**Hand-over after the visit: cranked cabinet hinge with ball tips**

The customer sells fittings for wooden boxes and small cabinets in traditional styles. They want a small cranked hinge with a ball tip at each end, in antique brass colour, sold in pairs. Volume is 500,000 hinges a year. Use is indoors and dry.

**Where it fits**
- One side screws to the inner face of the carcass, the other to the back of the door or lid. When shut, these faces are square within 2 degrees.
- The door's back sits 3.5 mm inside the carcass front edge; the rest of the door stands proud. The gap between door edge and carcass is 1.5 mm. Back edges are eased by 1 mm.
- Room: 25 mm of door frame, 30 mm of carcass depth, 75 mm along the door edge, tips included. The barrel may show in front.
- Their bag holds eight 3.5 mm countersunk wood screws a pair, with 7 mm, 90 degree heads. Heads must lie flush.
- The same hinge must suit left and right doors.

**What it must do**
- Carry a 3.5 kg door on a pair, the door being as wide as the hinges are apart. Either hinge may end up with all the weight.
- Let a box lid open past upright, but no further than 105 degrees, and hold it there. That puts up to 0.6 N m on each hinge.
- Both loads need a factor of 1.5 against permanent bending.
- End shake of at most 0.5 mm, so that doors line up.
- A tip must not come off under a 50 N pull.
- At most 36 g a hinge, to keep the bagged pair in its postage band.

**Our side**
Works cost should stay under 1 dollar a hinge. We press and head small hardware. The toolroom can build only two new press tools for this job, and assembly gets one operator at a bench.

**Design reasoning**

## What the door and the lid ask

I measure from the pin axis: "back" runs into the cabinet, "up" runs from the carcass face towards the door.

- **Hanging door.** 3.5 kg × 9.81 = 34 N along the pin, all on one hinge. The overhang pulls across the pin with 34 × ½ = 17 N, since the door is as wide as the hinges are apart.
- **Propped lid.** 0.6 N m about the pin. This case sets the sheet.
- **Gap.** Only 1.5 mm between door edge and carcass, and metal from both halves has to pass through it.

## Getting two leaves through a 1.5 mm gap

| Choice | Taken | Rejected | Why it loses |
|---|---|---|---|
| Leaves in the gap | Neck of the door leaf lies in a slot of the carcass leaf | One leaf on top of the other | Two 1.2 mm sheets make 2.4 mm |
| Metal | Plated steel | Solid brass | The same hinge is about 35 g of brass; at some 7 dollars/kg that is 0.24 dollars, a quarter of the cost aim, before scrap |
| Sheet | 1.2 mm | 1.0 mm | Neck yields at 0.76 N m, a factor of 1.3 |
| | | 1.5 mm | About 39 g, and it fills the gap |
| Opening stop | Lugs on the centre knuckle | Separate stay | Another piece and more screws |
| Pin | Two like half pins | Long pin with a ball, plus a plug with a ball | Two headed shapes, and the plug must share its knuckle with the pin's end |

The carcass leaf is flat and tangent to the top of a 6 mm barrel. The door leaf's neck lies level with it, then turns up through a right angle. With the carcass edge 0.3 mm clear of the barrel, the door's back lies 3 + 0.3 + 3.5 = 6.8 mm behind the axis, and the front face of the upright plate goes there. The door edge is 3.3 mm above the axis, so it also clears the barrel by 0.3 mm. Its 1 mm easing clears the bend's 0.9 mm inside radius.

Everything is symmetric end to end, which makes one hinge serve both hands.

## The neck decides the strength

The neck is 21.7 mm wide. Its section modulus is 21.7 × 1.2² / 6 = 5.2 mm³. I take DC01 at a yield of 210 MPa, to be confirmed on the coil; the grade guarantees no such minimum, so the order must ask for it.

- Propped lid: 600 / 5.2 = 115 MPa, a factor of 1.8. I rate the stop at 0.7 N m, which still leaves 1.5.
- Hanging door: the weight at the screw line twists the neck, 34 × 13.6 = 462 N mm, or 44 MPa in shear. The cross pull bends it, 17 × 7.4 / 5.2 = 24 MPa. Together that is about 80 MPa, a factor of 2.6. I rate a pair at 4 kg.

The carcass leaf is 23 mm wide at its narrowest beside the barrel, so under the stop's torque it is slightly stronger than the neck.

## Stops at both ends without an extra piece

**Shut.** The upright plate is 50 mm long, much wider than the neck. Its two wings reach down and land on the carcass leaf, with the plates square.

**Open.** The centre knuckle has a lug 2.5 mm wide at each end, running from 20 to 115 degrees round the barrel. The lugs travel in notches in the outer knuckles, which end at 210 degrees. That gives 210 − 115 = 95 degrees of swing, and a lid then leans 5 degrees past upright.

The flat faces that meet total 4.7 mm² after the corner radii. At a mean radius of 2.4 mm they carry 600 / 2.4 = 250 N, or 53 MPa. The price is a small window beside each lug, through which the pin shows.

## Half pins that turn in one knuckle and grip in the other

The curled bores are 3.6 mm. A curl is not a precise hole, so the running fit has 0.15 mm of play: the shank is 3.45 mm. Plating of 5 to 8 microns on four surfaces takes up to about 0.03 mm of that.

Under the head a straight knurl, 3.7 mm over its crests and 10 mm long, presses into the outer knuckle. The curl covers 300 degrees and is not a closed ring, so it springs open by 0.1 mm and grips.

Each pin is 24.5 mm long under its head. It bears over 9.3 mm in the centre knuckle, and 1 mm remains between the two points. At the stop each pin takes 125 N, 4.15 mm beyond its knurl: 125 × 4.15 / 4.03 mm³ = 129 MPa in bending, a factor of 2.3 on about 300 MPa for cold-drawn C10C.

The collar and ball are 5.8 mm across, just inside the barrel. Each tip projects 7.1 mm.

## Seating a 7 mm screw head in 1.2 mm of sheet

A 90 degree seat 7 mm wide over a 4.8 mm hole is (7 − 4.8) / 2 = 1.1 mm deep and leaves a land of 0.1 mm. A 4.6 mm hole would leave a knife edge. The head's cone is deeper than the sheet, so its last 0.55 mm beds into the wood.

Holes are 34 mm apart. In the carcass they sit 15.4 mm from the front edge, in the door 12.7 mm from its edge.

## Two press tools and one headed pin

| Piece | Material | Process | What it asks of the shape |
|---|---|---|---|
| Flat leaf, 1 | DC01 strip, 1.2 mm | Progressive die: pierce, cut slot and stops, trim, curl, part off; then countersink | Corners of R0.2; curl radius 1.5 thicknesses; curl ends 0.3 mm under the leaf |
| Cranked leaf, 1 | DC01 strip, 1.2 mm | Progressive die: pierce, cut stem and lugs, trim, curl, bend, part off; then countersink | 5.9 mm of flat between curl and bend; inside bend radius 0.9 mm; a 1.2 mm relief notch on each side so that the wings stay flat |
| Pin, 2 | C10C wire | Cold-headed, knurl rolled, waist turned | Tapered point; the waist is an undercut that the heading die can't form |

At 500,000 a year a die for each leaf pays, and that uses both permitted tools. The screw holes also locate the strip in the die. Their seats are therefore cut afterwards: coining would push metal into the holes.

All pieces are tumbled, brass-plated, darkened, rubbed back and lacquered while loose, which covers the cut edges and suits a dry room. Only the screws are bought, and the customer bags those.

## One operator, one fixture

1. Lay the flat leaf on the fixture.
2. Bring in the cranked leaf from the barrel side, lugs in the notches and neck in the slot, until the bores line up.
3. Press in one pin until its collar seats, then the other from the far end.
4. Oil, check swing, end shake and stop angle, and bag.

A year of about 1,800 hours leaves 1,800 × 3,600 / 500,000 = 13 s a hinge. It isn't shown that these steps fit: they must be timed, and if they run over, the fixture must press both pins at once.

## Check against the brief

| Target | Verdict |
|---|---|
| Square within 2 degrees when shut | 90 as drawn; pin play adds about 0.6; spring-back of the bend to be tested |
| Door 3.5 mm in, 1.5 mm gap | Met: front face of the plate 6.8 mm behind the axis, 1.2 mm of metal in the gap |
| 25 mm of frame, 30 mm of depth, 75 mm length | Met: 20.7, 23.7 and 64.2 mm |
| Four screws a hinge, flush | Met for a 7 mm head, with no slack for a larger one and a land of only 0.1 mm; the customer must confirm 7 mm as the largest |
| Either hand | Met |
| 3.5 kg door, factor 1.5 | 2.6 at the neck by calculation; the carcass leaf's two arms beside the slot to be tested |
| Lid held past upright, at most 105 degrees | Met: 95, or about 97 with pin play taken up |
| 0.6 N m at the stop, factor 1.5 | 1.8 at the neck by calculation; to be tested on wood, see below |
| End shake up to 0.5 mm | Met: 0.3 mm |
| 50 N pull on a tip | To be tested; estimated at about 120 N |
| 36 g | Met: 32 g |
| 1 dollar | Not costed: strip, pins, finish and assembly must be priced before release. Plated steel, two dies and one pin shape serve it. Cutting the seats, estimated at 0.16 dollars a leaf, is the step to watch |

**Weak spots still open**
- A door forced against the stop will fold the neck. A 20 N push at the edge of a 400 mm door is 8 N m, or 4 N m a hinge; the neck folds at about 1.6. Such doors need a stay or buffer; the customer must be asked to supply one or rule such doors out.
- The upright plate relies on the wood that it is screwed to. Twisted bare, it is estimated to yield beside a screw hole from about 0.37 N m, so the screws must be tight. The lid asks for 0.6 × 1.5 = 0.9 N m, so the plate has to be tested as screwed to wood, and given a rib if it falls short.

design.py (build123d, millimetres) builds the pieces and their assembly, and ends with product, the parts list, where each made piece names the folder of its shop programs. Its other words: bodies: what moves as one, the first standing still; joins: how the copies of a body hold; joints: a tree, each at 0 in the pose drawn; holds_by: the pair that keeps a setting, or hand, or load; stops: copies that meet at the end of a range; order: each copy with the way it comes from, and how far; show: about six seconds of the product at work; stands: false if it is held, hung or bolted down; mounted: what a wall, door or bench holds; carries: the load of its use; yearly: how many are made in a year; spec: the ratings, loads, sizes and flows of such a product.

FILE: design.py
"""Cranked cabinet hinge with ball tips: two stamped leaves on two ball-headed half pins."""
from math import asin, atan, degrees, hypot, sqrt

from build123d import *


# Both leaves. The pin axis is y, and sizes across a leaf are measured from it.
SHEET = 1.2
LENGTH = 50
CORNER_R = 6.5
PUNCH_R = 0.2            # corners of the slot, the lugs and their stops
BORE_R = 1.8
BARREL_R = BORE_R + SHEET
CURL = 300               # degrees; the knuckles close just under the leaf
HOLE_PITCH = 34
HOLE_D = 4.8
SINK_D = 7               # a wider seat would cut through the sheet
SINK_ANGLE = 90          # the 7 mm head of a 3.5 mm countersunk wood screw lies flush in it

# Flat leaf
FLAT_WIDTH = 27
FLAT_HOLE_X = 18.7
SLOT_LENGTH = 22
SLOT_END = 11.8
SHOULDER_X = 0.8         # the slot widens here to take the lugs
LUG_WIDTH = 2.5
GAP_LENGTH = SLOT_LENGTH + 2 * LUG_WIDTH
STOP_START = 210         # degrees round the curl, where the gap narrows again to stop the lugs

# Cranked leaf
END_PLAY = 0.3           # both joints together
NECK_LENGTH = SLOT_LENGTH - END_PLAY
CRANK_X = 8              # countersunk face of the upright plate
CRANK_R = 0.9            # inside of the bend, which lies along the grain of the strip
BEND_X = CRANK_X - SHEET - CRANK_R
BEND_Z = BARREL_R + CRANK_R
PLATE_TOP = 24
PLATE_HOLE_Z = 16
RELIEF = SHEET           # width of the notch on each side of the bend
OPENING = 95             # degrees from shut to the stop
LUG_START = 20           # degrees round the curl
LUG_END = STOP_START - OPENING   # butts face to face on the stop of the outer knuckle

# Pin: one from each end, with the ball tip as its head. Its axis is z, with the seat of the collar at 0.
HEAD_D = 5.8             # collar and ball
HEAD_H = 7.1
COLLAR_H = 2.3
COLLAR_EDGE = 0.2
WAIST_D = 4.2
BALL_Z = 4.9
BALL_R = 2.4             # radius of the ball's flank: the ball is a little flattened
WAIST_TOP = BALL_Z - sqrt(BALL_R**2 - (BALL_R - (HEAD_D - WAIST_D) / 2)**2)
SHANK_D = 2 * BORE_R - 0.15
KNURL_D = 2 * BORE_R + 0.1      # over the crests of the straight knurl
KNURL_PITCH = 0.3
KNURL_LENGTH = 10               # within the closed ring of the outer knuckle
KNURL_LEAD = 0.4
POINT_D = 2.8
POINT_LENGTH = 1
PIN_GAP = 1                     # between the two points, in the middle of the centre knuckle
PIN_SHANK = (LENGTH - PIN_GAP) / 2

TILT = degrees(atan(BORE_R / FLAT_WIDTH) + asin(BARREL_R / hypot(FLAT_WIDTH, BORE_R)))

FROM_X = (Align.MIN, Align.CENTER)
FROM_Y = (Align.CENTER, Align.MIN)
CURL_AXIS = Axis((0, 0, 0), (0, -1, 0))


def curl_plane(angle):
    """The plane through the pin's axis, so many degrees round the curl."""
    return Plane.YZ.rotated((0, -angle, 0))


def corners_at(part, angle):
    """The edges that run through the sheet, so many degrees round the curl."""
    return part.edges().filter_by(Axis((0, 0, 0), curl_plane(angle).y_dir))


def make_flat_leaf():
    with BuildPart() as leaf:
        # Plate with the stepped slot
        with BuildSketch(Plane.XY.offset(BORE_R)) as plate:
            Rectangle(FLAT_WIDTH, LENGTH, align=FROM_X)
            fillet(plate.vertices().group_by(Axis.X)[-1], CORNER_R)
            Rectangle(SLOT_END, SLOT_LENGTH, align=FROM_X, mode=Mode.SUBTRACT)
            Rectangle(SHOULDER_X, GAP_LENGTH, align=FROM_X, mode=Mode.SUBTRACT)
            fillet(plate.vertices().filter_by_position(Axis.X, SHOULDER_X / 2, SLOT_END + PUNCH_R), PUNCH_R)
        extrude(amount=SHEET)
        # Outer knuckles
        with BuildSketch(Plane.YZ), Locations((0, BORE_R)):
            Rectangle(LENGTH, SHEET, align=FROM_Y)
            Rectangle(SLOT_LENGTH, SHEET, align=FROM_Y, mode=Mode.SUBTRACT)
        revolve(axis=CURL_AXIS, revolution_arc=CURL)
        # Notches in which the lugs travel; their far ends are the opening stop
        with BuildSketch(Plane.YZ):
            Rectangle(GAP_LENGTH, 2 * BARREL_R, align=FROM_Y)
        revolve(axis=CURL_AXIS, revolution_arc=STOP_START, mode=Mode.SUBTRACT)
        fillet(corners_at(leaf, STOP_START), PUNCH_R)
        # Screw seats
        with Locations((FLAT_HOLE_X, 0, BARREL_R)), GridLocations(0, HOLE_PITCH, 1, 2):
            CounterSinkHole(HOLE_D / 2, SINK_D / 2, SHEET, SINK_ANGLE)
    return leaf.part


def make_cranked_leaf():
    with BuildPart() as leaf:
        # Centre knuckle and its stop lugs
        with BuildSketch(Plane.YZ), Locations((0, BORE_R)):
            Rectangle(NECK_LENGTH, SHEET, align=FROM_Y)
        revolve(axis=CURL_AXIS, revolution_arc=CURL)
        with BuildSketch(curl_plane(LUG_START)), Locations((0, BORE_R)):
            Rectangle(NECK_LENGTH + 2 * LUG_WIDTH, SHEET, align=FROM_Y)
        revolve(axis=CURL_AXIS, revolution_arc=LUG_END - LUG_START)
        fillet(corners_at(leaf, LUG_START) + corners_at(leaf, LUG_END), PUNCH_R)
        # Neck and crank
        with BuildSketch(Plane.YZ), Locations((0, BORE_R)):
            Rectangle(NECK_LENGTH, SHEET, align=FROM_Y)
        extrude(amount=BEND_X)
        revolve(leaf.faces().sort_by(Axis.X)[-1], Axis((BEND_X, 0, BEND_Z), (0, -1, 0)), 90)
        # Upright plate; its wings reach down to the flat leaf
        with BuildSketch(Plane.YZ.offset(CRANK_X)) as plate:
            with Locations((0, BARREL_R)):
                Rectangle(LENGTH, PLATE_TOP - BARREL_R, align=FROM_Y)
                Rectangle(NECK_LENGTH + 2 * RELIEF, CRANK_R, align=FROM_Y, mode=Mode.SUBTRACT)
            fillet(plate.vertices().group_by(Axis.Y)[-1], CORNER_R)
            with Locations((0, BEND_Z)), GridLocations(NECK_LENGTH + RELIEF, 0, 2, 1):
                Circle(RELIEF / 2, mode=Mode.SUBTRACT)
        extrude(amount=-SHEET)
        # Screw seats
        with Locations(Plane.YZ.offset(CRANK_X)), Locations((0, PLATE_HOLE_Z)), GridLocations(HOLE_PITCH, 0, 2, 1):
            CounterSinkHole(HOLE_D / 2, SINK_D / 2, SHEET, SINK_ANGLE)
    return leaf.part


def ball_radius_at(z):
    return HEAD_D / 2 - BALL_R + sqrt(BALL_R**2 - (z - BALL_Z)**2)


def shank_outline(band_d):
    """Radius and height of the shank's corners, from the point up to the collar."""
    return [(0, -PIN_SHANK), (POINT_D / 2, -PIN_SHANK), (SHANK_D / 2, POINT_LENGTH - PIN_SHANK),
            (SHANK_D / 2, -KNURL_LENGTH - KNURL_LEAD), (band_d / 2, -KNURL_LENGTH), (band_d / 2, 0)]


def make_pin():
    waist_top, crown = (WAIST_D / 2, WAIST_TOP), (ball_radius_at(HEAD_H), HEAD_H)
    with BuildPart() as pin:
        with BuildSketch(Plane.XZ) as half:
            with BuildLine():
                # The knurl is drawn as a plain band over its crests
                Polyline(crown, (0, HEAD_H), *shank_outline(KNURL_D),
                         (HEAD_D / 2, 0), (HEAD_D / 2, COLLAR_H), (WAIST_D / 2, COLLAR_H), waist_top)
                ThreePointArc(waist_top, (HEAD_D / 2, BALL_Z), crown)
            make_face()
            chamfer(half.vertices().group_by(Axis.X)[-1], COLLAR_EDGE)
        revolve(axis=Axis.Z)
    return pin.part


if __name__ == "__main__":
    lying = Pos(0, 0, BARREL_R) * Rot(0, TILT, 0)
    pin = make_pin()
    assembly = Compound(children=[
        lying * make_flat_leaf(),  # Flat leaf-1
        lying * make_cranked_leaf(),  # Cranked leaf-1
        lying * Pos(0, LENGTH / 2, 0) * Rot(-90, 0, 0) * pin,  # Pin-1
        lying * Pos(0, -LENGTH / 2, 0) * Rot(90, 0, 0) * pin,  # Pin-2
    ])

FINISH = "#9c8a5c antique brass"
DOOR_WEIGHT = 40         # N: a 4 kg door on two hinges; with their end play, one may take it all
DOOR_PULL = 20           # N across the pin, from the overhang of a door as wide as its hinges are apart
STOP_TORQUE = 700        # N mm: the opening stop props a box lid; a door that can be forced needs a stay or buffer
product = {
    "name": "Cranked cabinet hinge with ball tips",
    "yearly": 500000,
    "pieces": {
        "Flat leaf": {"folder": "flat_leaf", "material": "steel DC01", "finish": FINISH},
        "Cranked leaf": {"folder": "cranked_leaf", "material": "steel DC01", "finish": FINISH},
        "Pin": {"folder": "pin", "material": "cold-heading steel C10C", "finish": FINISH},
    },
    "bodies": {"carcass": ["Flat leaf-1", "Pin-1", "Pin-2"], "door": ["Cranked leaf-1"]},
    # Each knurl spreads its outer knuckle, whose spring-back grips it
    "joins": [["Pin-1", "Flat leaf-1", "press"], ["Pin-2", "Flat leaf-1", "press"]],
    "joints": [{"name": "swing", "type": "hinge", "on": "carcass", "moves": "door", "at": [0, 0, BARREL_R],
                "axis": [0, -1, 0], "range": [0, OPENING], "holds_by": "hand"}],
    # Shut, the wings land on the flat leaf; open, the lugs meet the ends of their notches
    "stops": [{"joint": "swing", "at": 0, "between": ["Cranked leaf-1", "Flat leaf-1"]},
              {"joint": "swing", "at": OPENING, "between": ["Cranked leaf-1", "Flat leaf-1"]}],
    "order": [{"put": ["Flat leaf-1"]},
              {"put": ["Cranked leaf-1"], "from": [-1, 0, 0.3], "travel": 20},
              {"put": ["Pin-1"], "from": [0, 1, 0], "travel": PIN_SHANK + 2},
              {"put": ["Pin-2"], "from": [0, -1, 0], "travel": PIN_SHANK + 2}],
    "show": [{"move": {"swing": OPENING}, "seconds": 2}, {"move": {"swing": 0}, "seconds": 2},
             {"move": {"swing": OPENING / 2}, "seconds": 1}, {"move": {"swing": 0}, "seconds": 1}],
    "carries": [{"on": ["Cranked leaf-1"], "newtons": hypot(DOOR_WEIGHT, DOOR_PULL), "way": [0, -DOOR_WEIGHT, DOOR_PULL]}],
    "spec": {"size": [30, LENGTH + 2 * HEAD_H, 25.5], "grams": 32,
             # The stop's torque, as a force at the top of the plate; the lugs are stronger than the neck
             "loads": [{"joint": "swing", "newtons": STOP_TORQUE / PLATE_TOP}]},
    "stands": False,
    "mounted": ["Flat leaf-1"],
}
